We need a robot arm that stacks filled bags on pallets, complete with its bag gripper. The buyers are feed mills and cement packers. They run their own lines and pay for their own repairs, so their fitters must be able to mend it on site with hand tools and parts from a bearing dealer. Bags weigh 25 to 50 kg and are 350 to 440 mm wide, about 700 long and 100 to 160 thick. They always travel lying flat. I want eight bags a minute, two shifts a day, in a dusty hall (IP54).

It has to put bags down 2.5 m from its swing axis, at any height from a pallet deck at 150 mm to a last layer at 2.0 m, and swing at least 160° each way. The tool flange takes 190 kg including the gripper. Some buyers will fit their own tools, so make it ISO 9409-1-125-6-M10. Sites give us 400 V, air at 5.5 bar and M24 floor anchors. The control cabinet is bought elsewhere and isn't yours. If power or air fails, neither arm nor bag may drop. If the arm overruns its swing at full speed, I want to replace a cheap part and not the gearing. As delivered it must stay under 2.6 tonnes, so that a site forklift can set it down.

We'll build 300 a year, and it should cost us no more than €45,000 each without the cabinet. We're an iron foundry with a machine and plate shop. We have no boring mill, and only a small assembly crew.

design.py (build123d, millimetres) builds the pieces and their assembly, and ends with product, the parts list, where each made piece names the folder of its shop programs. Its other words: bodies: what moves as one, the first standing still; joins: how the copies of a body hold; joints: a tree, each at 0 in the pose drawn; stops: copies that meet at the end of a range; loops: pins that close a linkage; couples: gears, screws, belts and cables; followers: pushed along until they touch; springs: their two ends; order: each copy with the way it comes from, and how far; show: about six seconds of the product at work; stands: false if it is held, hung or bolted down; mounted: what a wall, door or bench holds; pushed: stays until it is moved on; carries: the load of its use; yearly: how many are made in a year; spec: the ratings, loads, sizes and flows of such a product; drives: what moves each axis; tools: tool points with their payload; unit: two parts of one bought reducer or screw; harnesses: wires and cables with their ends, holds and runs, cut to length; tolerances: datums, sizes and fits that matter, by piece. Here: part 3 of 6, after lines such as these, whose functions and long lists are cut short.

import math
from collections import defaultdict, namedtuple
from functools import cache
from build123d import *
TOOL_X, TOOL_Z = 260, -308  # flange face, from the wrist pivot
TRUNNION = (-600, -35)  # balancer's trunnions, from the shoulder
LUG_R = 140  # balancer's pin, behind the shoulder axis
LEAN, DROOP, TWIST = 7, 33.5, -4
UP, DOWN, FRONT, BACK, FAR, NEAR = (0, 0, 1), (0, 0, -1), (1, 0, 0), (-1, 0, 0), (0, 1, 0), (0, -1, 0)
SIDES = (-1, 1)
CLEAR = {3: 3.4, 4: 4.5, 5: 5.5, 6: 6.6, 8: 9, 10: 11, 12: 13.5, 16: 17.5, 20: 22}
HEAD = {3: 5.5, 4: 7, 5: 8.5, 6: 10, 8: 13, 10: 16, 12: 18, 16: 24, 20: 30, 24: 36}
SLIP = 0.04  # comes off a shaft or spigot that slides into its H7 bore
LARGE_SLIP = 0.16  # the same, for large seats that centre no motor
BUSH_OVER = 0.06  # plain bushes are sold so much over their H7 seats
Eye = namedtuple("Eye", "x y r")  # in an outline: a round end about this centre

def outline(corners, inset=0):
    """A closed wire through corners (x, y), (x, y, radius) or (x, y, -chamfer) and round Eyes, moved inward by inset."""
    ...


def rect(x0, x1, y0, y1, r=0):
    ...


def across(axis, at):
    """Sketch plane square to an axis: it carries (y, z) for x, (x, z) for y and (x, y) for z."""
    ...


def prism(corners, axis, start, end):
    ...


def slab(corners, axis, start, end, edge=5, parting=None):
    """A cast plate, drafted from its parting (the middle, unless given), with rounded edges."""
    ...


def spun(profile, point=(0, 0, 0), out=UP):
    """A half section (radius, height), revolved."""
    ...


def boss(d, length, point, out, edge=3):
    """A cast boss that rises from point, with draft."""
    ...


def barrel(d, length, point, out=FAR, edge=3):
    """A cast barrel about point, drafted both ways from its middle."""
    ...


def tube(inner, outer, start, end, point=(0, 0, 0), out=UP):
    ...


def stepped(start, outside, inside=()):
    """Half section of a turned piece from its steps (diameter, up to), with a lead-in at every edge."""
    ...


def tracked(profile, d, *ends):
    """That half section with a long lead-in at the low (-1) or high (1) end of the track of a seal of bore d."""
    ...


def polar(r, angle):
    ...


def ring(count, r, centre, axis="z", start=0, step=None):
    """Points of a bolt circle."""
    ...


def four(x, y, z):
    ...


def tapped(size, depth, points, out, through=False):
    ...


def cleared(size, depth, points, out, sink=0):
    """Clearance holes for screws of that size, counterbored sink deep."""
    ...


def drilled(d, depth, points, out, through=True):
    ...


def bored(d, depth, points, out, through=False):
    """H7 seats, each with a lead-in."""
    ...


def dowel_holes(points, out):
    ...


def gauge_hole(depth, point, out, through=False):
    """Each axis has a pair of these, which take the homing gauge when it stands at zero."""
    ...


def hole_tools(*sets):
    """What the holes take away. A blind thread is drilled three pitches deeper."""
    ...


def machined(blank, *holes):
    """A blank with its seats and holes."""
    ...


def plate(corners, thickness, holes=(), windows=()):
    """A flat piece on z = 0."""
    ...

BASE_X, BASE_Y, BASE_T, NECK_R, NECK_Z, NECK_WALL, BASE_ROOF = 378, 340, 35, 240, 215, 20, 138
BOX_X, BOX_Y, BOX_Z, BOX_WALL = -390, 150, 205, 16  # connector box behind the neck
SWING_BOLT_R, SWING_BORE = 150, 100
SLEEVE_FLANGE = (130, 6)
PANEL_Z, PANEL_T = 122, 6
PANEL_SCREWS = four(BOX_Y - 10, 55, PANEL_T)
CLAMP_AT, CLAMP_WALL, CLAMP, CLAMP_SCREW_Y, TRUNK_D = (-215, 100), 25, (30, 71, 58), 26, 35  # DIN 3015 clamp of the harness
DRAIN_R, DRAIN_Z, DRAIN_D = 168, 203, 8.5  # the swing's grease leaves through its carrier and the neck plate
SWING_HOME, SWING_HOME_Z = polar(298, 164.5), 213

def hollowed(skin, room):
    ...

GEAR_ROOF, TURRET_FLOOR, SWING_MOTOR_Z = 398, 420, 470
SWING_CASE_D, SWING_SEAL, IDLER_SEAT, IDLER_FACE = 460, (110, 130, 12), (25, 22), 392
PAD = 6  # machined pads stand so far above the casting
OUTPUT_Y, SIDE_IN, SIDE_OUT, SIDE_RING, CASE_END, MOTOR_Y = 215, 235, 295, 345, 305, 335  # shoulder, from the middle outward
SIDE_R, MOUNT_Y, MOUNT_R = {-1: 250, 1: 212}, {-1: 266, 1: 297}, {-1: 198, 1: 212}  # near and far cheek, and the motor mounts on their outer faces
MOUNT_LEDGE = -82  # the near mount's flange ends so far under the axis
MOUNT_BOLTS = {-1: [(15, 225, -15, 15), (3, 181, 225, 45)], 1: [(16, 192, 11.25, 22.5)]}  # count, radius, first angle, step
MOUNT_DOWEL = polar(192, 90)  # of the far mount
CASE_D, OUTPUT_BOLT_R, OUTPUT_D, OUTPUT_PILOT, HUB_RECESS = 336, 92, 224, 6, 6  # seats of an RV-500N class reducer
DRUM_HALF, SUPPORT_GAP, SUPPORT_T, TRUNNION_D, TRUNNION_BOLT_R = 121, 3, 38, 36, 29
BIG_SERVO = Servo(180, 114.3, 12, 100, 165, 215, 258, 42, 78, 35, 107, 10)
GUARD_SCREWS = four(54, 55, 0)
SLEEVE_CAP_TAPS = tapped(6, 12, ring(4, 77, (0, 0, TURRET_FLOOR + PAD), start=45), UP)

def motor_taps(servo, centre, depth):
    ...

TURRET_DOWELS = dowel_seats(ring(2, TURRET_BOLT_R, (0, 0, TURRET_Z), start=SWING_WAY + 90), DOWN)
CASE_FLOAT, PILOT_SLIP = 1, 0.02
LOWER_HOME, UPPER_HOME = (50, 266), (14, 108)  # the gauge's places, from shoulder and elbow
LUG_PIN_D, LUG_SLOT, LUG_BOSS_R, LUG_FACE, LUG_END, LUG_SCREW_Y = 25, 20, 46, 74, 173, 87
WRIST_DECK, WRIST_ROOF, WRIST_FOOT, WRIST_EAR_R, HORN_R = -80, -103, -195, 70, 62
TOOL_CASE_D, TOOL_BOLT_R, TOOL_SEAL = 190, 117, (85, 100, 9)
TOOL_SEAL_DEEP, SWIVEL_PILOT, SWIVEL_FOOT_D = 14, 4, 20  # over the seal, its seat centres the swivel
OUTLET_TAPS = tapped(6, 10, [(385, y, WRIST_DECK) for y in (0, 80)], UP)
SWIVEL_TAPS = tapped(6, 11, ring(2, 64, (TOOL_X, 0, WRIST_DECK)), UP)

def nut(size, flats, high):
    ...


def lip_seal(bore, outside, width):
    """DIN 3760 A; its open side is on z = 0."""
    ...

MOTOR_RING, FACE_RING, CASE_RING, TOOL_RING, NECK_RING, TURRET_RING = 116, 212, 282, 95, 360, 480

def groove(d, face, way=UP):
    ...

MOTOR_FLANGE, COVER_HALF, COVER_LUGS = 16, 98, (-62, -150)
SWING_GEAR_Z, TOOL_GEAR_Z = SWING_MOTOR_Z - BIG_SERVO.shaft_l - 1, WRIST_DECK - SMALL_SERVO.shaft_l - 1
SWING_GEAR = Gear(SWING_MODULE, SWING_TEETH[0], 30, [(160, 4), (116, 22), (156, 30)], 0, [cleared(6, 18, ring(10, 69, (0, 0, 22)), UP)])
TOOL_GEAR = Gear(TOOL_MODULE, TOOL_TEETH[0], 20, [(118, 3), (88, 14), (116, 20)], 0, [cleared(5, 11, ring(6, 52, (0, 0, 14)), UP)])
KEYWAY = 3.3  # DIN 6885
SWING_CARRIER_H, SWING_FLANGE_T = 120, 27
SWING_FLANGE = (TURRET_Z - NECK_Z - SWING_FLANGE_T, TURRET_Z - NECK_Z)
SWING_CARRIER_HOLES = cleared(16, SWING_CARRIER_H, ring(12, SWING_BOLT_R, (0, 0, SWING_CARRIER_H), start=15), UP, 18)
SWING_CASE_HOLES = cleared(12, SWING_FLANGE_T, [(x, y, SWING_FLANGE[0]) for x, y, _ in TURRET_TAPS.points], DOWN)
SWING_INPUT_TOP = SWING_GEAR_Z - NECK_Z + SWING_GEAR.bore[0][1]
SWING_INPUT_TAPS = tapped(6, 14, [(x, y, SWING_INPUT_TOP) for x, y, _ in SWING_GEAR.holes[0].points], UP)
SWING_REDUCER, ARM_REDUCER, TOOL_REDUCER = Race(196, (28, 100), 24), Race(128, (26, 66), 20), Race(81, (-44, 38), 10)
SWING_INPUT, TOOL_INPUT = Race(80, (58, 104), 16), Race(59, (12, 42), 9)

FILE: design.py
def raced(profile, races, *holes, grooves=()):
    """A ring of a reducer, with the seats of its bearings: (race, play)."""
    with BuildPart() as part:
        add(spun(profile))
        for race, play in races:
            half = race.ball / 2 + play
            add([tube(2 * (race.r - half), 2 * (race.r + half), z - half, z + half) for z in race.rows], mode=Mode.SUBTRACT)
        add([*grooves, *hole_tools(*holes)], mode=Mode.SUBTRACT)
    return part.part


def make_swing_carrier():
    r = SWING_REDUCER.r - 0.5
    return raced([(SWING_SEAL[0] / 2, 0), (r, 0), (r, SWING_CARRIER_H), (80.05, SWING_CARRIER_H), (80.05, 40), (SWING_SEAL[0] / 2, 40)],
                 [(SWING_REDUCER, 0.05), (SWING_INPUT, 0)], SWING_CARRIER_HOLES, drilled(DRAIN_D, SWING_CARRIER_H, [(0, DRAIN_R, 0)], DOWN),
                 grooves=[groove(d, 0) for d in (MOTOR_RING, FACE_RING, NECK_RING)])


def make_swing_case():
    r, spigot, (low, high) = SWING_REDUCER.r + 0.5, (SWING_CASE_D - LARGE_SLIP) / 2, SWING_FLANGE
    return raced([(r, 4), (NECK_R, 4, 3), (NECK_R, low, 8), (312, low, 3), (312, high), (spigot, high), (spigot, 122, 2), (r, 122)],
                 [(SWING_REDUCER, 0)], SWING_CASE_HOLES, drilled(10, high - low, [(*SWING_HOME, high)], UP),
                 dowel_holes([(x, y, high) for x, y, _ in TURRET_DOWELS.points], UP), grooves=[groove(TURRET_RING, high, DOWN)])


def make_swing_input():
    return raced(rect(SWING_GEAR.bore[1][0] / 2, SWING_INPUT.r - SLIP / 2, 40.5, SWING_INPUT_TOP), [(SWING_INPUT, 0.05)], SWING_INPUT_TAPS)


SLEEVE_TOP = TURRET_FLOOR + PAD + 4 - NECK_Z
SWING_SLEEVE = tracked(stepped(-SLEEVE_FLANGE[1], [(SLEEVE_FLANGE[0] - LARGE_SLIP, 0), (SWING_SEAL[0] - SLIP, SLEEVE_TOP)], [(SWING_BORE - 4, SLEEVE_TOP)]),
                       SWING_SEAL[0], 1)


def make_swing_sleeve():
    return spun(SWING_SLEEVE)


SLEEVE_CAP_T, GLAND, GLAND_FLATS, GLAND_H, POT_D, POT_FLOOR = 12, 63, 68, 42, 52, 14
SLEEVE_CAP = stepped(0, [(176, SLEEVE_CAP_T)], [(SWING_SEAL[0] + 6, SLEEVE_CAP_T / 2), (GLAND + 0.5, SLEEVE_CAP_T)])
SLEEVE_CAP_HOLES = cleared(6, SLEEVE_CAP_T, [(x, y, SLEEVE_CAP_T) for x, y, _ in SLEEVE_CAP_TAPS.points], UP)


def make_sleeve_cap():
    """Shuts the way into the base, and carries the gland that grips the harness on the swing axis."""
    return machined(spun(SLEEVE_CAP), SLEEVE_CAP_HOLES)


def make_gland():
    """A barrier gland: its throat dams the resin that is poured into its pot."""
    with BuildPart() as part:
        add([nut(GLAND, GLAND_FLATS, 8), nut(GLAND, GLAND_FLATS, 16).moved(Pos(0, 0, 14)),
             spun([(TRUNK_D / 2 + 4, -14), (GLAND / 2, -14), (GLAND / 2, GLAND_H, 4), (POT_D / 2, GLAND_H), (POT_D / 2, POT_FLOOR),
                   (TRUNK_D / 2 + 0.5, POT_FLOOR), (TRUNK_D / 2 + 0.5, POT_FLOOR - 6)])])
    return part.part


def make_potting():
    """The wires, cables and hoses are spread apart in it, and it seals each one."""
    return tube(TRUNK_D, POT_D, POT_FLOOR, GLAND_H)


# Arms: z = 0 is the carrier's face, and z runs outward to the motor.
ARM_CARRIER_H, ARM_CASE_H, CASE_BOLT_R = 83, CASE_END - OUTPUT_Y, 156
ARM_CARRIER_HOLES = cleared(16, ARM_CARRIER_H, ring(12, OUTPUT_BOLT_R, (0, 0, ARM_CARRIER_H), start=15), UP, 17)
ARM_CASE_TAPS = tapped(12, 24, ring(16, CASE_BOLT_R, (0, 0, ARM_CASE_H), start=11.25), UP)


def make_arm_case():
    r, spigot = ARM_REDUCER.r + 0.5, (CASE_D - SLIP) / 2
    return raced([(r, 12), (spigot, 12, -2), (spigot, ARM_CASE_H, -1), (r, ARM_CASE_H)],
                 [(ARM_REDUCER, 0)], ARM_CASE_TAPS, grooves=[groove(CASE_RING, ARM_CASE_H, DOWN)])


def make_arm_carrier():
    r, spigot = ARM_REDUCER.r - 0.5, (OUTPUT_D - PILOT_SLIP) / 2
    return raced([(33.05, 0), (spigot, 0, -1), (spigot, 10), (r, 10), (r, ARM_CARRIER_H), (33.05, ARM_CARRIER_H)],
                 [(ARM_REDUCER, 0.05)], ARM_CARRIER_HOLES, dowel_holes([(OUTPUT_BOLT_R, 0, 0)], DOWN), grooves=[groove(FACE_RING, 0)])


def make_arm_input():
    """The input gear that comes with the reducer, drawn at its tips."""
    return hollowed(tube(BIG_SERVO.shaft, 66, 0, 30), prism(rect(0, BIG_SERVO.shaft / 2 + KEYWAY, -BIG_SERVO.key / 2, BIG_SERVO.key / 2), "z", 0, 30))


# Motor mounts: z = 0 is the end of the reducer's case. Its seat and the motor's are bored in one holding.
MOUNT_T, MOUNT_FLANGE, MOUNT_RIM = MOTOR_Y - CASE_END, SIDE_OUT - CASE_END, SIDE_RING - CASE_END
MOUNT_FACE = {s: MOUNT_Y[s] - CASE_END for s in SIDES}
CASE_HOLES = cleared(12, MOUNT_T, [(x, y, MOUNT_T) for x, y, _ in ARM_CASE_TAPS.points], UP)
MOUNT_GREASE = tapped(10, MOUNT_T, ring(2, 118, (0, 0, MOUNT_T), start=90), UP, True)
CHEEK_HOLES = {s: [cleared(12, top - MOUNT_FACE[s], ring(count, r, (0, 0, top), start=start, step=step), UP, (top - MOUNT_FACE[s] - 16) * (s < 0))
                   for (count, r, start, step), top in zip(MOUNT_BOLTS[s], tops)] for s, tops in ((-1, (MOUNT_FLANGE, MOUNT_RIM)), (1, [MOUNT_T]))}
MOUNT_GAUGE = gauge_hole(MOUNT_FLANGE - 5 - MOUNT_FACE[-1], (*LOWER_HOME, MOUNT_FACE[-1]), DOWN, True)


def mount_holes(side):
    face = MOUNT_FACE[side]
    return [CASE_HOLES, MOUNT_GREASE, *CHEEK_HOLES[side], motor_taps(BIG_SERVO, (0, 0, MOUNT_T), 18), *[dowel_holes([(*MOUNT_DOWEL, face)], DOWN)] * (side > 0),
            bored(CASE_D, -face, [(0, 0, face)], DOWN), bored(BIG_SERVO.spigot, MOUNT_T, [(0, 0, 0)], DOWN, True)]


@cache
def near_mount_casting():
    face, r, (x, y) = MOUNT_FACE[-1], MOUNT_R[-1], LOWER_HOME
    rim = [(r - 3, MOUNT_RIM, 3), (168.5, MOUNT_RIM, 1), (168, MOUNT_T), (0, MOUNT_T)]
    with BuildPart() as part:
        add(spun([(0, face), (SIDE_R[-1], face), (SIDE_R[-1] - 1, MOUNT_FLANGE, -4), (r - 1, MOUNT_FLANGE, 10), *rim]))
        split(bisect_by=across("y", MOUNT_LEDGE), keep=Keep.BOTTOM)
        add(spun([(0, face), (r, face), (r - 1, MOUNT_FLANGE), *rim]))
        add(slab([(x - 45, 240, 2), (x + 55, 218, 2), (x + 24, y + 14, 8), (x - 24, y + 14, 8)], "z", face, MOUNT_FLANGE - 5, 0, parting=face))
    return part.part


@cache
def far_mount_casting():
    return boss(2 * MOUNT_R[1], MOUNT_T - MOUNT_FACE[1], (0, 0, MOUNT_FACE[1]), UP, -4)


def make_near_mount():
    return machined(near_mount_casting(), *mount_holes(-1), MOUNT_GAUGE)


def make_far_mount():
    return machined(far_mount_casting(), *mount_holes(1))


# Tool: z = 0 is the foot of the wrist housing.
TOOL_OUTPUT, TOOL_FLANGE_T, TOOL_BORE, TOOL_PILOT = -66, 15, 75, (160, 5)
# ISO 9409-1-125-6-M10: spigot 160 h8, recess 80 H7, six M10 and a pin hole of 10 H7 on the 125 circle
FLANGE_D, FLANGE_RECESS, FLANGE_BOLT_R, FLANGE_PIN = 160, (80, 8), 62.5, (10, 28, 8)
FLANGE_PIN_AT = polar(FLANGE_BOLT_R, 30)
FLANGE_SEAT = WRIST_FOOT + TOOL_OUTPUT - TOOL_Z
FLANGE_H, FLANGE_RIM_D = FLANGE_SEAT + TOOL_PILOT[1], 200
TOOL_CASE_HOLES = cleared(8, TOOL_FLANGE_T, ring(8, TOOL_BOLT_R, (0, 0, -TOOL_FLANGE_T), start=22.5), DOWN)
TOOL_DRAIN = tapped(10, 25, [(0, 106, -30)], FAR, True)  # just over the lowest bearing
TOOL_CARRIER_TAPS = tapped(10, 24, ring(5, FLANGE_BOLT_R, (0, 0, TOOL_OUTPUT), start=90, step=60), DOWN)
TOOL_INPUT_TOP = TOOL_GEAR_Z - WRIST_FOOT + TOOL_GEAR.bore[0][1]
TOOL_INPUT_TAPS = tapped(5, 12, [(x, y, TOOL_INPUT_TOP) for x, y, _ in TOOL_GEAR.holes[0].points], UP)
SLEEVE_FOOT, SLEEVE_SEAT = 106, 8  # clamped between flange and carrier
TOOL_FLANGE = stepped(0, [(FLANGE_D - SLIP, 28), (FLANGE_RIM_D, FLANGE_H)],
                      [FLANGE_RECESS, (TOOL_BORE, FLANGE_SEAT - SLEEVE_SEAT), (SLEEVE_FOOT, FLANGE_SEAT), (TOOL_PILOT[0], FLANGE_H)])
TOOL_FLANGE_HOLES = [cleared(10, FLANGE_SEAT, [(x, y, 0) for x, y, _ in TOOL_CARRIER_TAPS.points], DOWN, 28),
                     tapped(10, FLANGE_SEAT, ring(6, FLANGE_BOLT_R, (0, 0, 0)), DOWN, True),
                     bored(FLANGE_PIN[0], 12, [(*FLANGE_PIN_AT, 0)], DOWN), bored(FLANGE_PIN[0], 22, [(*FLANGE_PIN_AT, FLANGE_SEAT)], UP)]
FLANGE_GAUGE = gauge_hole(12, (-FLANGE_RIM_D / 2, 0, 39), BACK)
TOOL_SLEEVE_L = WRIST_DECK + 2 - TOOL_Z - FLANGE_SEAT + SLEEVE_SEAT
TOOL_SLEEVE = tracked(stepped(0, [(SLEEVE_FOOT - SLIP, SLEEVE_SEAT), (TOOL_SEAL[0] - SLIP, TOOL_SLEEVE_L)], [(TOOL_BORE, TOOL_SLEEVE_L)]), TOOL_SEAL[0], 1)


def make_tool_case():
    r, spigot = TOOL_REDUCER.r + 0.5, (TOOL_CASE_D - LARGE_SLIP) / 2
    return raced([(r, -58), (106, -58, 2), (106, -TOOL_FLANGE_T), (128, -TOOL_FLANGE_T, 1), (128, 0), (spigot, 0), (spigot, 55, 2), (r, 55)],
                 [(TOOL_REDUCER, 0)], TOOL_CASE_HOLES, TOOL_DRAIN, grooves=[groove(FACE_RING, 0, DOWN)])

def make_tool_carrier():
    r, spigot = TOOL_REDUCER.r - 0.5, (TOOL_PILOT[0] - SLIP) / 2
    return raced([(43, TOOL_OUTPUT), (spigot, TOOL_OUTPUT, -1), (spigot, -58), (r, -58), (r, 54), (59.05, 54), (59.05, 0), (43, 0)],
                 [(TOOL_REDUCER, 0.05), (TOOL_INPUT, 0)], TOOL_CARRIER_TAPS, bored(FLANGE_PIN[0], 10, [(*FLANGE_PIN_AT, TOOL_OUTPUT)], DOWN),
                 grooves=[groove(TOOL_RING, TOOL_OUTPUT)])


def make_tool_input():
    return raced(rect(TOOL_GEAR.bore[1][0] / 2, TOOL_INPUT.r - SLIP / 2, 0.5, TOOL_INPUT_TOP), [(TOOL_INPUT, 0.05)], TOOL_INPUT_TAPS)


def make_tool_flange():
    return machined(spun(TOOL_FLANGE), *TOOL_FLANGE_HOLES, FLANGE_GAUGE)


def make_tool_sleeve():
    return spun(TOOL_SLEEVE)


# A swivel hangs in the sleeve and takes the gripper's air and signals across the tool axis; z = 0 is the wrist's deck
SWIVEL_HEAD, SWIVEL_BODY, SWIVEL_END, SWIVEL_FLATS, SWIVEL_SLOT = 32, -215, -264, 50, 52.5
SWIVEL_HOLES = cleared(6, 12, [(x - TOOL_X, y, 12) for x, y, _ in SWIVEL_TAPS.points], UP)
SWIVEL_INLETS = [(s * 12, 8, SWIVEL_HEAD + 10) for s in SIDES]
SWIVEL_OUTLETS = [(12, y, SWIVEL_END - 10) for y in (-14, 6)]


def make_swivel_stator():
    """Its feet stand on faced lands, and two arcs under its flange are its pilot."""
    with BuildPart() as part:
        (left, *_), (right, *_) = SWIVEL_HOLES.points
        add(spun(stepped(-SWIVEL_PILOT, [(TOOL_SEAL[1] - SLIP, 6)], [(TOOL_SEAL[0] + 4, 6)])))
        add(prism(rect(left, right, -15, 15), "z", -SWIVEL_PILOT, 6), mode=Mode.INTERSECT)
        add(prism([Eye(left, 0, 11), (0, -42, 35), Eye(right, 0, 11), (0, 42, 35)], "z", 4, SWIVEL_HOLES.depth))
        add([tube(0, SWIVEL_FOOT_D, 0, 4, (x, 0, 0)) for x in (left, right)] + [tube(0, 64, SWIVEL_BODY, 4), spun(stepped(4, [(52, SWIVEL_HEAD)]))])
        add([tube(0, 17, 0, 12, p, DOWN) for p in SWIVEL_INLETS])
        add([tube(0, 40, SWIVEL_BODY, -10), tube(0, 50, -30, -10), *hole_tools(SWIVEL_HOLES)], mode=Mode.SUBTRACT)
    return part.part


def make_swivel_rotor():
    """Its flats lie loosely in the gripper's centre plate, which turns it."""
    with BuildPart() as part:
        add(spun(stepped(SWIVEL_END, [(60, SWIVEL_BODY - 0.1), (39.9, -29.95), (49.9, -10.05)])))
        add(prism(rect(-40, 40, -SWIVEL_FLATS / 2, SWIVEL_FLATS / 2), "z", SWIVEL_END, 0), mode=Mode.INTERSECT)
        add([tube(0, 17, 0, 12, p) for p in SWIVEL_OUTLETS])
    return part.part


# ---------------------------------------------------------------- spring balancer, about its trunnions; z runs toward the lower arm
DRUM_R, DRUM_BORE, DRUM_BACK, DRUM_FRONT, DRUM_FLOOR, DRUM_BOLT_R, LID_T = 116, 196, -150, 270, 250, 106, 12
SPRING_FITTED, SPRING_PRELOAD, SPRING_STEP = 360, 100, 6
# Three nested springs of alternate hand, 99 N/mm in all and 9.9 kN as fitted, take 3500 N m off the lower arm when it lies level
SPRINGS = {name: dict(wire=wire, outer=outer, active_coils=coils, hand=hand, fitted_length=SPRING_FITTED - 2 * k * SPRING_STEP,
                      free_length=SPRING_FITTED - 2 * k * SPRING_STEP + SPRING_PRELOAD)
           for k, (name, wire, outer, coils, hand) in enumerate((("Outer spring", 20, 188, 6.5, "right"), ("Middle spring", 15, 140, 8.5, "left"),
                                                                 ("Inner spring", 11, 102, 11.5, "right")))}
# At both ends each spring has a pilot, on which the next one stands: (diameter, height)
SPRING_PILOTS = [(spring["outer"] - 2 * spring["wire"] - 2, k * SPRING_STEP) for k, spring in enumerate(SPRINGS.values(), 1)]
PULL_ROD_D, PULL_THREAD, PULL_RELIEF, SEAT_T, ROD_END_L = 32, 24, 19, 18, 94
SEAT_Z = DRUM_FLOOR - SPRING_FITTED - SEAT_T
LUG_FROM_TRUNNION = Vector(polar(LUG_R, 180 - LEAN)) - Vector(TRUNNION)
BALANCER_L = LUG_FROM_TRUNNION.length
TRUNNION_BUSH, TRUNNION_BUSH_L = (22, 25, 26), 20
# The rod runs in two bushes at the ends of a long boss inside the springs, behind a wiper
ROD_GUIDE_L, ROD_BUSH, ROD_WIPER = 96, (36, 30), (42, 7)
ROD_BUSH_ZS = (DRUM_FRONT - ROD_GUIDE_L, DRUM_FRONT - ROD_WIPER[1] - 1 - ROD_BUSH[1])
DRUM_PLUGS = tapped(10, DRUM_FRONT - 4 - DRUM_FLOOR, ring(4, 82, (0, 0, DRUM_FRONT - 4), start=45), UP, True)  # the fixture's holes
DRUM_TAPS = tapped(8, 16, ring(8, DRUM_BOLT_R, (0, 0, DRUM_BACK), start=22.5), DOWN)
DRUM_HOLES = [DRUM_PLUGS, DRUM_TAPS, bored(ROD_BUSH[0], ROD_GUIDE_L, [(0, 0, DRUM_FRONT)], UP, True), bored(*ROD_WIPER, [(0, 0, DRUM_FRONT)], UP),
              *(bored(*TRUNNION_BUSH[1:], [(0, s * DRUM_HALF, 0)], (0, s, 0), True) for s in SIDES)]
DRUM_LID = stepped(0, [(2 * DRUM_R - 2, LID_T)])
DRUM_LID_HOLES = cleared(8, LID_T, ring(8, DRUM_BOLT_R, (0, 0, LID_T), start=22.5), UP)
# Every other hole of the lid has a long stud: with the lug's pin out, the springs push the lid for another 91, and the studs' nuts let them out slowly
LID_STUD_L, LID_STUD_IN, LID_NUT_H = 140, 15, 6.8
LID_STUD = stepped(-LID_STUD_IN, [(8, LID_STUD_L - LID_STUD_IN)])
JACK_TAP = tapped(12, LID_T, [(0, 0, LID_T)], UP, True)  # a screw here takes the preload off the lug's pin, to fit or draw it
LID_DRAIN = tapped(10, LID_T, [(DRUM_BORE / 2 - 6, 0, LID_T)], UP, True)  # a sintered breather at the drum's lowest place
PULL_ROD_L = round(BALANCER_L - ROD_END_L - SEAT_Z - SEAT_T)
PULL_ROD = tracked(stepped(-SEAT_T - 13, [(PULL_THREAD, -6), (PULL_RELIEF, 0), (PULL_ROD_D - SLIP, PULL_ROD_L),
                                          (PULL_RELIEF, PULL_ROD_L + 6), (PULL_THREAD, PULL_ROD_L + 40)]), PULL_ROD_D, 1)
ROD_FLATS = (27, PULL_ROD_L - 30, PULL_ROD_L - 10)  # for a spanner, outside the wiper: across, from, to
SEAT_PIN_HOLES = drilled(8.5, 10, ring(2, 40, (0, 0, 0)), DOWN, False)  # for a face spanner
SEAT_D = 188
SEAT_TAP = tapped(PULL_THREAD, SEAT_T, [(0, 0, 0)], DOWN, True)
SPRING_SEAT = stepped(0, [(SEAT_D, SEAT_T), *((d, SEAT_T + high) for d, high in SPRING_PILOTS)], [(PULL_THREAD - 4, SEAT_T), (50, SEAT_T + 3 * SPRING_STEP)])
TRUNNION_PIN = stepped(-SUPPORT_T - SUPPORT_GAP - TRUNNION_BUSH_L, [(TRUNNION_BUSH[0] - SLIP, 1.5 - SUPPORT_T - SUPPORT_GAP), (TRUNNION_D - SLIP, 0), (74, 8), (40, 14)])
TRUNNION_PIN_HOLES = cleared(6, 8, ring(4, TRUNNION_BOLT_R, (0, 0, 8), start=45), UP, 3)


@cache
def drum_skin():
    with BuildPart() as part:
        add(spun([(0, DRUM_BACK), (DRUM_R, DRUM_BACK), (DRUM_R, DRUM_FRONT - 4, 22), (34, DRUM_FRONT - 4), (32, DRUM_FRONT), (0, DRUM_FRONT)]))
        add(barrel(70, 2 * DRUM_HALF, (0, 0, 0), edge=1))
    return part.part


def drum_room():
    pilots = [(d / 2, DRUM_FLOOR - z) for d, high in SPRING_PILOTS for z in (high - SPRING_STEP, high)]
    return spun([(0, DRUM_BACK - 10), (DRUM_BORE / 2, DRUM_BACK - 10), (DRUM_BORE / 2, DRUM_FLOOR, 3), *pilots, (28, pilots[-1][1], 4),
                 (26, ROD_BUSH_ZS[0], 2), (15, ROD_BUSH_ZS[0]), (15, DRUM_FRONT + 10), (0, DRUM_FRONT + 10)])


def make_balancer_drum():
    return machined(hollowed(drum_skin(), drum_room()), *DRUM_HOLES)


def make_balancer_lid():
    return machined(spun(DRUM_LID), DRUM_LID_HOLES, JACK_TAP, LID_DRAIN)


def make_balancer_rod():
    flats, start, end = ROD_FLATS
    return hollowed(spun(PULL_ROD), [prism(rect(-PULL_ROD_D, PULL_ROD_D, s * flats / 2, s * PULL_ROD_D), "z", start, end) for s in SIDES])


def make_rod_wiper():
    return lip_seal(PULL_ROD_D, *ROD_WIPER)


def make_spring_seat():
    return machined(spun(SPRING_SEAT), SEAT_TAP, SEAT_PIN_HOLES)


def coil(wire, outer, fitted_length, **_):
    return tube(outer - 2 * wire, outer, 0, fitted_length)


def make_outer_spring():
    return coil(**SPRINGS["Outer spring"])


def make_middle_spring():
    return coil(**SPRINGS["Middle spring"])


def make_inner_spring():
    return coil(**SPRINGS["Inner spring"])


def make_trunnion_pin():
    return machined(spun(TRUNNION_PIN), TRUNNION_PIN_HOLES)


ROD_END_TAP = tapped(PULL_THREAD, 44, [(0, 0, SEAT_Z + SEAT_T + PULL_ROD_L - BALANCER_L)], DOWN)


def make_rod_end():
    with BuildPart() as part:
        add([tube(0, 72, -18.5, 18.5, out=FAR), tube(0, 36, ROD_END_TAP.points[0][2], -20)])
        add([tube(0, LUG_PIN_D, -20, 20, out=FAR), *hole_tools(ROD_END_TAP)], mode=Mode.SUBTRACT)
        add([prism(rect(-18, 18, s * 16, s * 20), "z", -ROD_END_L - 1, 20 - ROD_END_L) for s in SIDES], mode=Mode.SUBTRACT)
    return part.part


LUG_HEAD, LUG_GROOVE = 8, (21, LUG_SCREW_Y - LUG_FACE - 4.5, LUG_SCREW_Y - LUG_FACE + 4.5)  # groove: diameter, from, to
LUG_PULLER = tapped(8, 14, [(0, 0, -LUG_HEAD)], DOWN)


def lug_pin_profile(stock=0):
    return stepped(-LUG_HEAD, [(34, 0), (LUG_PIN_D - SLIP + stock, LUG_END - LUG_FACE)])


def make_lug_pin():
    """A sliding fit, kept by a set screw in its groove and drawn by the thread in its head."""
    d, start, end = LUG_GROOVE
    return machined(hollowed(spun(lug_pin_profile()), tube(d, 2 * d, start, end)), LUG_PULLER)


# ---------------------------------------------------------------- sheet covers
SHEET_T, BEND_RATIO = 2, 1.5
BEND_R = BEND_RATIO * SHEET_T
Flap = namedtuple("Flap", "start end angle corners holes t", defaults=[SHEET_T])  # folded up from the edge start to end; corners and holes: (along, outward)
Sheet = namedtuple("Sheet", "corners holes flaps")  # holes: (x, y, diameter)


def on_flap(flap):
    """Place of a flap as folded: x along its bend, -y outward, z into the sheet."""
    edge = Plane(Vector(flap.start), x_dir=Vector(flap.end) - Vector(flap.start), z_dir=UP).location
    outer = (1 + BEND_RATIO) * flap.t
    return edge * Pos(0, 0, outer) * Rot(-flap.angle, 0, 0) * Pos(0, 0, -outer)


def folded(sheet):
    """A sheet on z = 0, outline counter-clockwise, with its flaps folded up."""
    t = sheet.flaps[0].t

    def flat(corners, holes):
        return plate(corners, t, [drilled(d, t, [(x, y, t)], UP) for x, y, d in holes])

    with BuildPart() as part:
        add(flat(sheet.corners, sheet.holes))
        for flap in sheet.flaps:
            along = Vector(flap.end) - Vector(flap.start)
            place, hinge = Plane(Vector(flap.start), x_dir=along, z_dir=UP).location, Axis((0, 0, (1 + BEND_RATIO) * t), BACK)
            add(Solid.revolve(Plane.XZ * Face(outline(rect(0, along.length, 0, t))), flap.angle, hinge).moved(place))
            leaf = flat([(x, -y, *r) for x, y, *r in flap.corners], [(x, -y, d) for x, y, d in flap.holes])
            add(leaf.moved(on_flap(flap)))
    return part.part


COVER_END, COVER_L, COVER_FLARE, FAN, FAN_AT = 252, 228, 15, 140, 98
SHORT_LEG = 112
FAN_HOLES = [(x, y) for x, y, _ in four(62.25, 62.25, 0)]


def motor_cover_sheet(fan):
    """Hood of an arm motor: open at the back for its plugs, flared in front."""
    h = COVER_HALF - BEND_R
    flare = COVER_L * math.tan(math.radians(COVER_FLARE))
    vent = [(h, FAN_AT, 130), *((h + x, FAN_AT + y, CLEAR[4]) for x, y in FAN_HOLES)] if fan else []

    def leg(side, length):
        wider = flare * length / COVER_L
        lugs = [(h, v, CLEAR[6]) for v in (COVER_END + z - SHEET_T - BEND_R for z in COVER_LUGS) if v < length]
        return Flap((side * h, side * h), (-side * h, side * h), 90,
                    [(0, 0), (2 * h, 0), (2 * h + wider * (side < 0), length, 4), (-wider * (side > 0), length, 4)], lugs)

    top = 1 if fan else -1
    return Sheet(rect(-h, h, -h, h), [(0, 0, 150), *((0, s * 84, 6) for s in SIDES)],
                 [leg(-top, SHORT_LEG), leg(top, COVER_L), Flap((h, -h), (h, h), 90 - COVER_FLARE, rect(0, 2 * h, 0, round(math.hypot(COVER_L, flare))), vent)])


def channel_sheet(width, height, depths, holes=(), web_holes=()):
    """A U, width inside, with legs of those depths."""
    w, h = width / 2 - BEND_R, height / 2
    return Sheet(rect(-h, h, -w, w), web_holes, [Flap((s * h, s * w), (-s * h, s * w), 90, [(0, 0), (height, 0), (height, depth, 6), (0, depth, 6)],
                                                      [(h - s * u, v, d) for u, v, d in holes if v < depth]) for s, depth in zip(SIDES, depths)])


SWING_COVER_Z, SWING_COVER_BACK = -122, 100
TIE_HOLE = (80, 146, 8)
SWING_COVER = channel_sheet(2 * COVER_HALF, 190, (SHORT_LEG, 190),
                            [TIE_HOLE, *((z - SWING_COVER_Z, SWING_COVER_BACK - SHEET_T - BEND_R, CLEAR[6]) for z in COVER_LUGS)])
GUARD_SPACER = 35
GUARD_H = GUARD_SPACER + SHEET_T
GUARD_TIE = (38, 66)  # a cable tie goes through a pair of holes
CABLE_GUARD = channel_sheet(136, 146, [GUARD_H - SHEET_T - BEND_R] * 2,
                            web_holes=[(v, u, CLEAR[6]) for u, v, _ in GUARD_SCREWS] + [(GUARD_TIE[1], u + v, 5) for u, v, _ in four(GUARD_TIE[0], 8, 0)])


def make_motor_cover():
    return folded(motor_cover_sheet(False))


def make_fan_cover():
    return folded(motor_cover_sheet(True))


def make_swing_cover():
    return folded(SWING_COVER)


def make_cable_guard():
    return folded(CABLE_GUARD)


FAN_T = 38
FAN_TAPS = tapped(4, 10, [(x, y, 0) for x, y in FAN_HOLES], DOWN)


def make_fan():
    """Frame and impeller."""
    with BuildPart() as part:
        add([prism(rect(-FAN / 2, FAN / 2, -FAN / 2, FAN / 2, 8), "z", z, z + t) for z, t in ((0, 14), (FAN_T - 5, 5))] + [tube(0, FAN - 1, 0, FAN_T)])
        add([tube(0, FAN - 8, 0, FAN_T), *hole_tools(FAN_TAPS)], mode=Mode.SUBTRACT)
        add(tube(0, 50, 4, FAN_T))
        blade = prism([(-18, 7), (-16, 6), (18, 30), (16, 31)], "x", 12, 61)
        add([blade.rotate(Axis.Z, 72 * k) for k in range(5)])
        add([prism(rect(20, FAN / 2 - 2, -2, 2), "z", FAN_T - 3, FAN_T).rotate(Axis.Z, 45 + 90 * k) for k in range(4)])
    return part.part


def make_fan_guard():
    """Bright wire: rings on twelve spokes, four of which reach the frame's corners."""
    with BuildPart() as part:
        add([prism(rect(10, FAN / 2 - 2 if k % 3 else 88, -1.2, 1.2), "z", FAN_T, FAN_T + 2).rotate(Axis.Z, 45 + 30 * k) for k in range(12)])
        add([tube(0, 30, FAN_T, FAN_T + 3), *(tube(d - 3, d, FAN_T + 1, FAN_T + 3) for d in range(49, 140, 17))])
        add([boss(9, 4, (x, y, FAN_T), UP, 2) for x, y in FAN_HOLES])
    return part.part


# ---------------------------------------------------------------- connector panel
MAIN_SOCKET_AT, USER_SOCKET_AT, AIR_AT = (62, 25), (-24, 48), [(105 - 28 * k, -42) for k in range(5)]
EARTH_WASHER = 0.7
BOARD, BOARD_AT, BOARD_GAP, CELL_Y = (84, 70, 1.6), (-78, 0), 12, -21
ENCODERS = ("SWING", "LOWER", "UPPER", "TOOL")
BOARD_HOLES = [(x, y) for x, y, _ in four(BOARD[0] / 2 - 5, BOARD[1] / 2 - 5, 0)]
SOCKET_SCREWS = [(x, y) for x, y, _ in four(65, 16, 0)]  # housing size 24 B, with a cut-out of 112 x 35
PANEL_HOLES = [cleared(6, PANEL_T, PANEL_SCREWS, UP), drilled(20.5, PANEL_T, [(*USER_SOCKET_AT, PANEL_T)], UP),
               drilled(16.5, PANEL_T, [(*p, PANEL_T) for p in AIR_AT], UP),
               tapped(4, PANEL_T, [(MAIN_SOCKET_AT[0] + x, MAIN_SOCKET_AT[1] + y, PANEL_T) for x, y in SOCKET_SCREWS], UP, True),
               tapped(3, PANEL_T, [(BOARD_AT[0] + x, BOARD_AT[1] + y, PANEL_T) for x, y in BOARD_HOLES], UP, True)]
MAIN_SOCKET_HOLES = cleared(4, 5, [(x, y, 5) for x, y in SOCKET_SCREWS], UP)


def make_connector_panel():
    x, y = MAIN_SOCKET_AT
    return plate(rect(-BOX_Y, BOX_Y, -82, 78, 8), PANEL_T, PANEL_HOLES, [rect(x - 56, x + 56, y - 17.5, y + 17.5, 3)])


def make_main_socket():
    """Bulkhead housing of size 24 B with its six modules."""
    with BuildPart() as part:
        add([prism(rect(-70, 70, -22, 22, 4), "z", 0, 5), prism(rect(-60, 60, -21.5, 21.5, 4), "z", 5, 28), prism(rect(-55, 55, -17, 17, 3), "z", -16, 0)])
        add(hole_tools(MAIN_SOCKET_HOLES), mode=Mode.SUBTRACT)
    return part.part


def bulkhead(thread, flats, out, inward, bore=0):
    """A socket or push-in union that a nut holds in a panel."""
    with BuildPart() as part:
        add([nut(thread, flats, 5), tube(bore, thread, -inward, 0), tube(bore, thread + 1, 0, out)])
    return part.part


def pillar(size, flats, length, stud):
    """Hexagon spacer, male below and female above."""
    with BuildPart() as part:
        add([nut(size, flats, length), tube(0, size, -stud, length - 2.5 * size)])
    return part.part


def make_encoder_board():
    pegs = [(s * 23.25, CELL_Y - s * 6, BOARD[2]) for s in SIDES]  # of the AA cell's holder
    return plate(rect(-BOARD[0] / 2, BOARD[0] / 2, -BOARD[1] / 2, BOARD[1] / 2), BOARD[2],
                 [drilled(3.2, BOARD[2], [(*p, BOARD[2]) for p in BOARD_HOLES], UP), drilled(2.65, BOARD[2], pegs, UP)])


# The user's outlets in the wrist: a plate on two pillars.
OUTLET_H, OUTLET_T = 100, PANEL_T
OUTLET_SOCKET, OUTLET_AIR = (-45, 95), [(-28 - 28 * i, 2 + 28 * j) for j in range(3) for i in range(2)][:5]
OUTLET_PILLARS = [(0, y) for _, y, _ in OUTLET_TAPS.points]
OUTLET_HOLES = [cleared(6, OUTLET_T, [(*p, OUTLET_T) for p in OUTLET_PILLARS], UP), drilled(20.5, OUTLET_T, [(*OUTLET_SOCKET, OUTLET_T)], UP),
                drilled(16.5, OUTLET_T, [(*p, OUTLET_T) for p in OUTLET_AIR], UP)]


def make_outlet_plate():
    return plate(rect(-72, 12, -14, 114, 8), OUTLET_T, OUTLET_HOLES)


# ---------------------------------------------------------------- gripper, about the flange's face; the bag lies along x
PLATE_T = 20
FRAME_X, FRAME_Y, BEAM_W, BEAM_Z = 398, 290, 158, -12
ADAPTER_D, ADAPTER_TOP, ADAPTER_BOLT_R, ADAPTER_SPIGOT = 286, 26, 133, (90, 5)
ADAPTER = stepped(BEAM_Z - ADAPTER_SPIGOT[1], [(ADAPTER_SPIGOT[0] - SLIP, BEAM_Z), (ADAPTER_D, 12), (296, ADAPTER_TOP)], [(TOOL_BORE, 0), (FLANGE_D, ADAPTER_TOP)])
# The adapter stays on the flange; the whole gripper hangs on the six bolts in its rim.
ADAPTER_HOLES = [cleared(10, -BEAM_Z, ring(6, FLANGE_BOLT_R, (0, 0, BEAM_Z)), DOWN),
                 cleared(10, ADAPTER_TOP - BEAM_Z, ring(6, ADAPTER_BOLT_R, (0, 0, ADAPTER_TOP), start=30), UP),
                 bored(FLANGE_PIN[0], -BEAM_Z, [(*FLANGE_PIN_AT, BEAM_Z)], DOWN, True)]
CENTRE_X, CENTRE_Y = 130, 180
BEAM_Y = FRAME_Y - BEAM_W / 2
END_X, END_H, INDEX_Z, INDEX_PITCH = FRAME_X - PLATE_T / 2, 183, -178, 45
CARRIAGE_Z, INDEX_BAR, INDEX_Y, INDEX_L = -165, 25, 265, 230
FORK_Y, FORK_Z, FORK_HALF, FORK_SHAFT_D = 300, -220, 262, 20
HANGER_X, FOOT_Z = 276, -300
LEVER_XS, LEVER_PIN, ARM_XS = (-125, 208), (-25, 97), (-228, 138)
TINES, TINE_PITCH, TINE_D, TINE_Y, TINE_DROP, TINE_REACH, TINE_BEND = 8, 76, 14, 8, 106, 165, 30
TINE_XS = [(k - (TINES - 1) / 2) * TINE_PITCH for k in range(TINES)]
TINE_BAR, TINE_BAR_Z = (580, 40, 25), -158
TRUNNION_AT = (-165, -112)  # of the fork cylinders, (y, z)
COMB_Y, COMB_T = 255, 8
RAIL_X, RAIL_Y = 245, 145
PAD_CYLINDER, PAD_CYLINDER_Z, PAD_STROKE = (130, 50, 150), -270, 100

BEAM_HOLES = [cleared(8, PLATE_T, four(END_X, 55, PLATE_T), UP, 9), cleared(8, PLATE_T, [(s * 100, BEAM_Y - 156, PLATE_T) for s in SIDES], UP, 9),
              tapped(6, 14, [(s * 14, -BEAM_W / 2, PLATE_T / 2) for s in SIDES], NEAR),
              tapped(6, PLATE_T, [(s * RAIL_X, BEAM_Y - RAIL_Y, PLATE_T) for s in SIDES], UP, True),
              cleared(8, PLATE_T, [(s * 195, -50, PLATE_T) for s in SIDES], UP)]
CENTRE_HOLES = [tapped(10, PLATE_T, ring(6, ADAPTER_BOLT_R, (0, 0, PLATE_T), start=30), UP, True), tapped(8, PLATE_T, four(100, 156, PLATE_T), UP, True),
                cleared(8, PLATE_T, [(s * 74, PAD_CYLINDER[1] / 2 + PLATE_T / 2, PLATE_T) for s in SIDES], UP, 9),
                drilled(FLANGE_PIN[0] + 0.1, PLATE_T, [(*FLANGE_PIN_AT, PLATE_T)], UP), drilled(HEAD[10] + 2, PLATE_T, ring(6, FLANGE_BOLT_R, (0, 0, PLATE_T)), UP)]
CENTRE_SEAT = bored(ADAPTER_SPIGOT[0], ADAPTER_SPIGOT[1] + 1, [(0, 0, PLATE_T)], UP)
VALVE_AT, JUNCTION_AT, UNIT_SCREWS = (-190, -40), (202, -40), (-55, 55)
END_HOLES = [tapped(8, 16, [(i * BEAM_Y + j * 55, 0, PLATE_T / 2) for i in SIDES for j in SIDES], FAR),
             cleared(8, PLATE_T, [(s * (INDEX_Y - k * INDEX_PITCH), INDEX_Z - BEAM_Z, PLATE_T) for k in range(6) for s in SIDES], UP),
             tapped(6, PLATE_T, [(y + u, z - BEAM_Z, PLATE_T) for y, z in (VALVE_AT, JUNCTION_AT) for u in UNIT_SCREWS], UP, True)]
INDEX_HOLES = [tapped(8, INDEX_BAR, [(INDEX_BAR / 2, k * INDEX_PITCH, INDEX_Z - CARRIAGE_Z) for k in range(-2, 3)], FRONT, True),
               tapped(8, INDEX_BAR, [(0, s * y, 0) for s in SIDES for y in (67, 104)], UP, True)]
CARRIAGE_Y = 230
GUIDE_Y, GUIDE_TURN = -FRAME_Y - 8 - 32, 35  # where the cable guide hangs, and how its plane is turned
STAY_Y, STAY_T, STAY_SCREW_XS = 24, 12, (166, 190)  # the stay of its lower end, beside that plane
STAY_SCREWS = [(Pos(0, GUIDE_Y + CARRIAGE_Y) * Rot(0, 0, GUIDE_TURN) * Pos(x, STAY_Y + STAY_T / 2)).position for x in STAY_SCREW_XS]
CARRIAGE_HOLES = [cleared(8, PLATE_T, [(s * (FRAME_X - PLATE_T - INDEX_BAR / 2), CARRIAGE_Y - INDEX_Y + y, PLATE_T) for s in SIDES for y in (67, 104)], UP, 9),
                  cleared(8, PLATE_T, [(s * HANGER_X, CARRIAGE_Y - FORK_Y + y, PLATE_T) for s in SIDES for y in (-10, 30)], UP, 9),
                  cleared(6, PLATE_T, [(x + s * 33, CARRIAGE_Y + TRUNNION_AT[0], 0) for x in LEVER_XS for s in SIDES], DOWN),
                  cleared(6, PLATE_T, [tuple(p) for p in STAY_SCREWS], DOWN)]
HANGER_HOLES = [tapped(8, 16, [(y, CARRIAGE_Z - FORK_Z, PLATE_T / 2) for y in (-10, 30)], FAR),
                tapped(8, 16, [(y, FOOT_Z + PLATE_T - FORK_Z, PLATE_T / 2) for y in (-14, 8)], NEAR),
                tapped(8, 17, [(-25, 0, PLATE_T / 2)], BACK, True), bored(FORK_SHAFT_D, PLATE_T, [(0, 0, PLATE_T)], UP, True)]
COMB_FOOT_HOLES = [cleared(8, PLATE_T, [(0, y, 0) for y in (-14, 8)], DOWN, 9), tapped(6, 14, [(s * 12, FORK_Y - COMB_Y, PLATE_T / 2) for s in SIDES], FAR),
                   cleared(6, PLATE_T, [(s * 15, -32, PLATE_T) for s in SIDES], UP)]
COMB_HOLES = cleared(6, COMB_T, [(i * HANGER_X + j * 12, PLATE_T / 2, COMB_T) for i in SIDES for j in SIDES], UP)
TINE_BAR_HOLES = [bored(TINE_D, TINE_BAR[2], [(x, TINE_Y, 0) for x in TINE_XS], UP, True),
                  cleared(6, TINE_BAR[1], [(x, -TINE_BAR[1] / 2, -TINE_BAR[2] / 2) for x in TINE_XS], NEAR),
                  cleared(6, TINE_BAR[2], [(x, s * 9, -TINE_BAR[2]) for x in ARM_XS for s in SIDES], DOWN, 7)]
TINE_TAP = tapped(6, TINE_D, [(0, -TINE_D / 2, -TINE_BAR[2] / 2)], NEAR, True)  # a cross screw sets each tine's height and direction
FORK_BUSH = (26, 30, 32, 3)  # outside, length, flange, its thickness
LEVER_SHOULDER, EYE_BUSH = (10, 40), (12, 15)  # a ground ISO 7379 shoulder through both ears, and the bush in the rod's eye
FORK_HOLES = [*(bored(*FORK_BUSH[:2], [(s * FORK_HALF, 0, 0)], (s, 0, 0)) for s in SIDES),
              tapped(6, 14, [(x, s * 9, TINE_BAR_Z) for x in ARM_XS for s in SIDES], DOWN),
              *(bored(*LEVER_SHOULDER, [(x + s * LEVER_SHOULDER[1] / 2, *LEVER_PIN)], (s, 0, 0), True) for s, x in zip(SIDES, LEVER_XS))]


def make_adapter():
    return machined(spun(ADAPTER), *ADAPTER_HOLES)


def make_centre_plate():
    return plate(rect(-CENTRE_X, CENTRE_X, -CENTRE_Y, CENTRE_Y, 15), PLATE_T, [*CENTRE_HOLES, CENTRE_SEAT],
                 [rect(-36, 36, -SWIVEL_SLOT / 2, SWIVEL_SLOT / 2, 10)])


def make_beam():
    notch = [(75, BEAM_W / 2, 20), (35, BEAM_Y - ADAPTER_D / 2 - 2, 60)]
    return plate([*rect(-FRAME_X, FRAME_X, -BEAM_W / 2, BEAM_W / 2, 5)[:3], *notch, *((-x, y, r) for x, y, r in notch[::-1]), (-FRAME_X, BEAM_W / 2, 5)], PLATE_T, BEAM_HOLES,
                 [rect(x - 58, x + 58, -14, 26, 19) for x in (-285, 285)] + [rect(-165, 165, -35, 25, 14)])


def make_end_plate():
    return plate(rect(-FRAME_Y, FRAME_Y, -END_H, 0, 4), PLATE_T, END_HOLES,
                 [rect(-120, 120, -125, -28, 20), *(rect(y - 50, y + 50, -125, -50, 20) for y in (-200, 200))])


def make_index_bar():
    """Its row of holes sets the gripper to the bag's width."""
    return machined(prism(rect(-INDEX_BAR / 2, INDEX_BAR / 2, -INDEX_BAR, 0), "y", -INDEX_L / 2, INDEX_L / 2), *INDEX_HOLES)


def make_carriage():
    half = [(FRAME_X - PLATE_T - 1, 92, 4), (FRAME_X - PLATE_T - 1, 16, 4), (322, 16, 10), (322, -95, 4), (248, -95, 4), (248, 10, 12)]
    return plate(half + [(-x, y, r) for x, y, r in half[::-1]], PLATE_T, CARRIAGE_HOLES,
                 [rect(-70, 105, 32, 70, 12), *(rect(x - 20, x + 20, -16, 45, 10) for x in (-286, 286))])


def make_hanger():
    top, low = CARRIAGE_Z - FORK_Z, FOOT_Z + PLATE_T - FORK_Z
    return plate([(-25, low), (20, low), (20, -36, 10), (45, -26, 15), (45, top), (-25, top)], PLATE_T, HANGER_HOLES)


def make_comb_foot():
    return plate(rect(-27, 27, -43, FORK_Y - COMB_Y, 3), PLATE_T, COMB_FOOT_HOLES)


def make_comb():
    """Side plate: its teeth end just above the tines and strip the bag off them."""
    teeth = [p for x in TINE_XS[1:] for p in ((x - 56, -126, 16), (x - 45, -168, 5), (x - 31, -168, 5), (x - 20, -126, 16))]
    return plate([(-296, PLATE_T, 4), (-296, -126, 8), *teeth, (296, -126, 8), (296, PLATE_T, 4)], COMB_T, [COMB_HOLES],
                 [rect(x - 105, x + 105, -95, -30, 10) for x in (-128, 128)])


@cache
def fork_casting():
    """A torque tube with two levers above, and two bowed arms and a slotted web below."""
    with BuildPart() as part:
        add(spun([(0, -FORK_HALF), (31, -FORK_HALF, 4), (31, FORK_HALF, 4), (0, FORK_HALF)], out=FRONT))
        for x in LEVER_XS:
            add(slab([Eye(0, 0, 35), Eye(*LEVER_PIN, 17)], "x", x - 20, x + 20, 3))
            add([prism(rect(x - 9, x + 9, 56, 130, 4), "y", -60, 60), prism(rect(x - 8, x + 8, 30, 50, 6), "y", -60, -22)], mode=Mode.SUBTRACT)
        for x in ARM_XS:
            add(slab([Eye(0, 0, 35), (-34, -40, 30), (-56, -75, 40), (-52, -125, 40), (-20, -146, 6), (-20, TINE_BAR_Z - 8, 5), (20, TINE_BAR_Z - 8, 5),
                      (20, -130, 20), (-4, -100, 30), (0, -55, 30)], "x", x - 13, x + 13, 3))
        add(prism(rect(-42, -32, -120, -66, 3), "x", *ARM_XS))
        add([prism(rect(x - 48, x + 48, -103, -83, 9.5), "y", -50, -20) for x in (ARM_XS[0] + 72, ARM_XS[1] - 72)], mode=Mode.SUBTRACT)
        add(spun([(0, -FORK_HALF), (11, -FORK_HALF), (11, 40 - FORK_HALF), (22, 55 - FORK_HALF), (22, FORK_HALF - 55), (11, FORK_HALF - 40), (11, FORK_HALF),
                  (0, FORK_HALF)], out=FRONT), mode=Mode.SUBTRACT)
        split(bisect_by=Plane.XY.offset(TINE_BAR_Z))
    return part.part


def make_fork_frame():
    return machined(fork_casting(), *FORK_HOLES)


FORK_SHAFT_HALF = HANGER_X + PLATE_T / 2


def make_fork_shaft():
    return tube(0, FORK_SHAFT_D, -FORK_SHAFT_HALF, FORK_SHAFT_HALF)


def make_fork_bush():
    d, length, flange, t = FORK_BUSH
    bore = FORK_SHAFT_D / 2 + 0.03
    return spun([(bore, 1 - length), ((d + BUSH_OVER) / 2, 1 - length), ((d + BUSH_OVER) / 2, 0), (flange / 2, 0), (flange / 2, t + 0.8), (bore, t + 0.8)])


def make_tine_bar():
    length, wide, high = TINE_BAR
    return machined(prism(rect(-wide / 2, wide / 2, -high, 0), "x", -length / 2, length / 2), *TINE_BAR_HOLES)


def make_tine():
    with BuildPart() as part:
        with BuildLine(Plane.YZ) as path:
            FilletPolyline((0, 0), (0, -TINE_DROP), (TINE_REACH, -TINE_DROP), radius=TINE_BEND)
        with BuildSketch():
            Circle(TINE_D / 2)
        sweep(path=path.line)
        chamfer([f.edge() for f in part.faces().filter_by(GeomType.PLANE)], 2)
        add(hole_tools(TINE_TAP), mode=Mode.SUBTRACT)
    return part.part


# Fork cylinder, bore 40: about its trunnions, z runs toward the rod's eye. Its cushioned ends stop the fork, shut and open.
CYLINDER_HALF, CYLINDER_BACK, CYLINDER_ROD, CYLINDER_STROKE, PISTON = 25, -150, 14, 70, (-36, -14)
CYLINDER_REACH = Vector(LEVER_PIN[0] - FORK_Y - TRUNNION_AT[0], LEVER_PIN[1] + FORK_Z - TRUNNION_AT[1])
CYLINDER_FOOT = CARRIAGE_Z + PLATE_T - TRUNNION_AT[1]
CYLINDER_TAPS = tapped(6, 12, [(s * 33, 0, CYLINDER_FOOT) for s in SIDES], DOWN)
SWITCH_H, SWITCH_RAIL, SWITCH_X = 8, 30, 7
SWITCH_SEATS = [(0, SWITCH_RAIL, sum(PISTON) / 2 - travel) for travel in (0, CYLINDER_STROKE)]  # over the piston's magnet: shut, open
SWITCH_TAPS = tapped(3, 6, [(SWITCH_X, y, z) for _, y, z in SWITCH_SEATS], FAR)
SWITCH_HOLE = cleared(3, SWITCH_H, [(SWITCH_X, SWITCH_H, 0)], FAR)
CYLINDER_PORTS = [(s * 12, 0, CYLINDER_BACK - 12) for s in SIDES]


def make_cylinder_bracket():
    with BuildPart() as part:
        add(prism([(-24, CYLINDER_FOOT), (24, CYLINDER_FOOT), Eye(0, 0, 16)], "x", -40, 40))
        add([prism(rect(-CYLINDER_HALF - 0.2, CYLINDER_HALF + 0.2, CYLINDER_FOOT + 3, 30), "y", -30, 30), tube(0, 14.1, -40, 40, out=FRONT),
             *hole_tools(CYLINDER_TAPS)], mode=Mode.SUBTRACT)
    return part.part


def make_cylinder_barrel():
    h = CYLINDER_HALF
    with BuildPart() as part:
        add([prism(rect(-h, h, -h, h, 6), "z", z, z + 26) for z in (CYLINDER_BACK, -13)])
        add([tube(0, 46, CYLINDER_BACK, 0), tube(0, 30, 0, 24), tube(0, 14, -39, 39, out=FRONT)])
        add([tube(0, 6, CYLINDER_BACK, 16, p) for p in four(19.5, 19.5, 0)] + [tube(0, 13, 0, 14, p) for p in CYLINDER_PORTS])
        add(prism(rect(-8, 12, 15, SWITCH_RAIL), "z", CYLINDER_BACK + 26, -13))
        add([tube(0, 40, PISTON[0] - CYLINDER_STROKE, PISTON[1]), tube(0, CYLINDER_ROD + 0.1, PISTON[1], 24), *hole_tools(SWITCH_TAPS)], mode=Mode.SUBTRACT)
    return part.part


def make_end_switch():
    return machined(prism(rect(-8, 12, -7, 7, 2), "y", 0, SWITCH_H), SWITCH_HOLE)


def make_cylinder_rod():
    eye = (0, 0, CYLINDER_REACH.length)
    with BuildPart() as part:
        add([tube(0, 39.9, *PISTON), tube(0, CYLINDER_ROD, PISTON[1], eye[2] - 10), tube(0, 28, -7.5, 7.5, eye, FRONT)])
        add(nut(4, 17, 20).moved(Pos(0, 0, eye[2] - 62)))
        add(tube(0, EYE_BUSH[0], -8, 8, eye, FRONT), mode=Mode.SUBTRACT)
    return part.part


def make_lever_screw():
    """ISO 7379 shoulder screw, 10 f9 x 40, M8."""
    d, length = LEVER_SHOULDER
    with BuildPart() as part:
        add(spun(stepped(-length - 13, [(8, -length), (d - 0.03, 0), (16, 7)])))
        with BuildSketch(Plane.XY.offset(7)):
            RegularPolygon(2.5, 6, major_radius=False)
        extrude(amount=-4, mode=Mode.SUBTRACT)
    return part.part


# The top pad presses on the bag while it is carried. Its valve has a regulator, set to 1.5 bar or 190 N, so that it can't force the forks open.
PAD_BRACKET_TOP = BEAM_Z - PLATE_T - PAD_CYLINDER_Z
PAD_CYLINDER_TAPS = tapped(8, 12, [(x, PAD_CYLINDER[1] / 2, 60 + z) for x, z, _ in four(30, 35, 0)], FAR)
PAD_BRACKET_HOLES = [cleared(8, PLATE_T, [(x, z, 0) for x, _, z in PAD_CYLINDER_TAPS.points], DOWN),
                     tapped(8, 16, [(s * 74, PAD_BRACKET_TOP, PLATE_T / 2) for s in SIDES], FAR)]
PAD_YOKE, PAD_T = 18, 6
PAD_YOKE_TAPS = tapped(6, 14, four(22, 14, -PAD_YOKE), DOWN, True)
PAD_HOLES = cleared(6, PAD_T, four(22, 14, 0), DOWN)
PAD_PORTS = [(s * 12, -PAD_CYLINDER[1] / 2 - 12, 125) for s in SIDES]

def make_pad_bracket():
    top = PAD_BRACKET_TOP
    return plate([(-55, 5, 8), (55, 5, 8), (86, 140, 20), (86, top), (60, top), (60, 150, 15), (-60, 150, 15), (-60, top), (-86, top), (-86, 140, 20)],
                 PLATE_T, PAD_BRACKET_HOLES)


def make_pad_cylinder():
    wide, deep, high = PAD_CYLINDER
    with BuildPart() as part:
        add(prism(rect(-wide / 2, wide / 2, -deep / 2, deep / 2, 4), "z", 0, high))
        add([tube(0, 13, 0, 14, p, FAR) for p in PAD_PORTS])
        add([prism(rect(x - 3, x + 3, -deep / 2, 3 - deep / 2), "z", 0, high) for x in (-54, -40, -26, 26, 40, 54)], mode=Mode.SUBTRACT)
        add([tube(0, 40, 16, 16 + PAD_STROKE + 20), tube(0, 16.1, 0, 16), *(tube(0, 16.1, 0, high, (s * 46, 0, 0)) for s in SIDES),
             *hole_tools(PAD_CYLINDER_TAPS)], mode=Mode.SUBTRACT)
    return part.part


def make_pad_piston():
    with BuildPart() as part:
        add(prism(rect(-62, 62, -24, 24, 4), "z", -PAD_YOKE, -4))
        add([tube(0, 16, -5, 120), tube(0, 39.9, 16 + PAD_STROKE, 36 + PAD_STROKE), *(tube(0, 16, -5, 148, (s * 46, 0, 0)) for s in SIDES)])
        add(hole_tools(PAD_YOKE_TAPS), mode=Mode.SUBTRACT)
    return part.part


def make_top_pad():
    return plate(rect(-270, 270, -110, 110, 70), PAD_T, [PAD_HOLES], [rect(x - 65, x + 65, -45, 45, 30) for x in (-155, 155)])
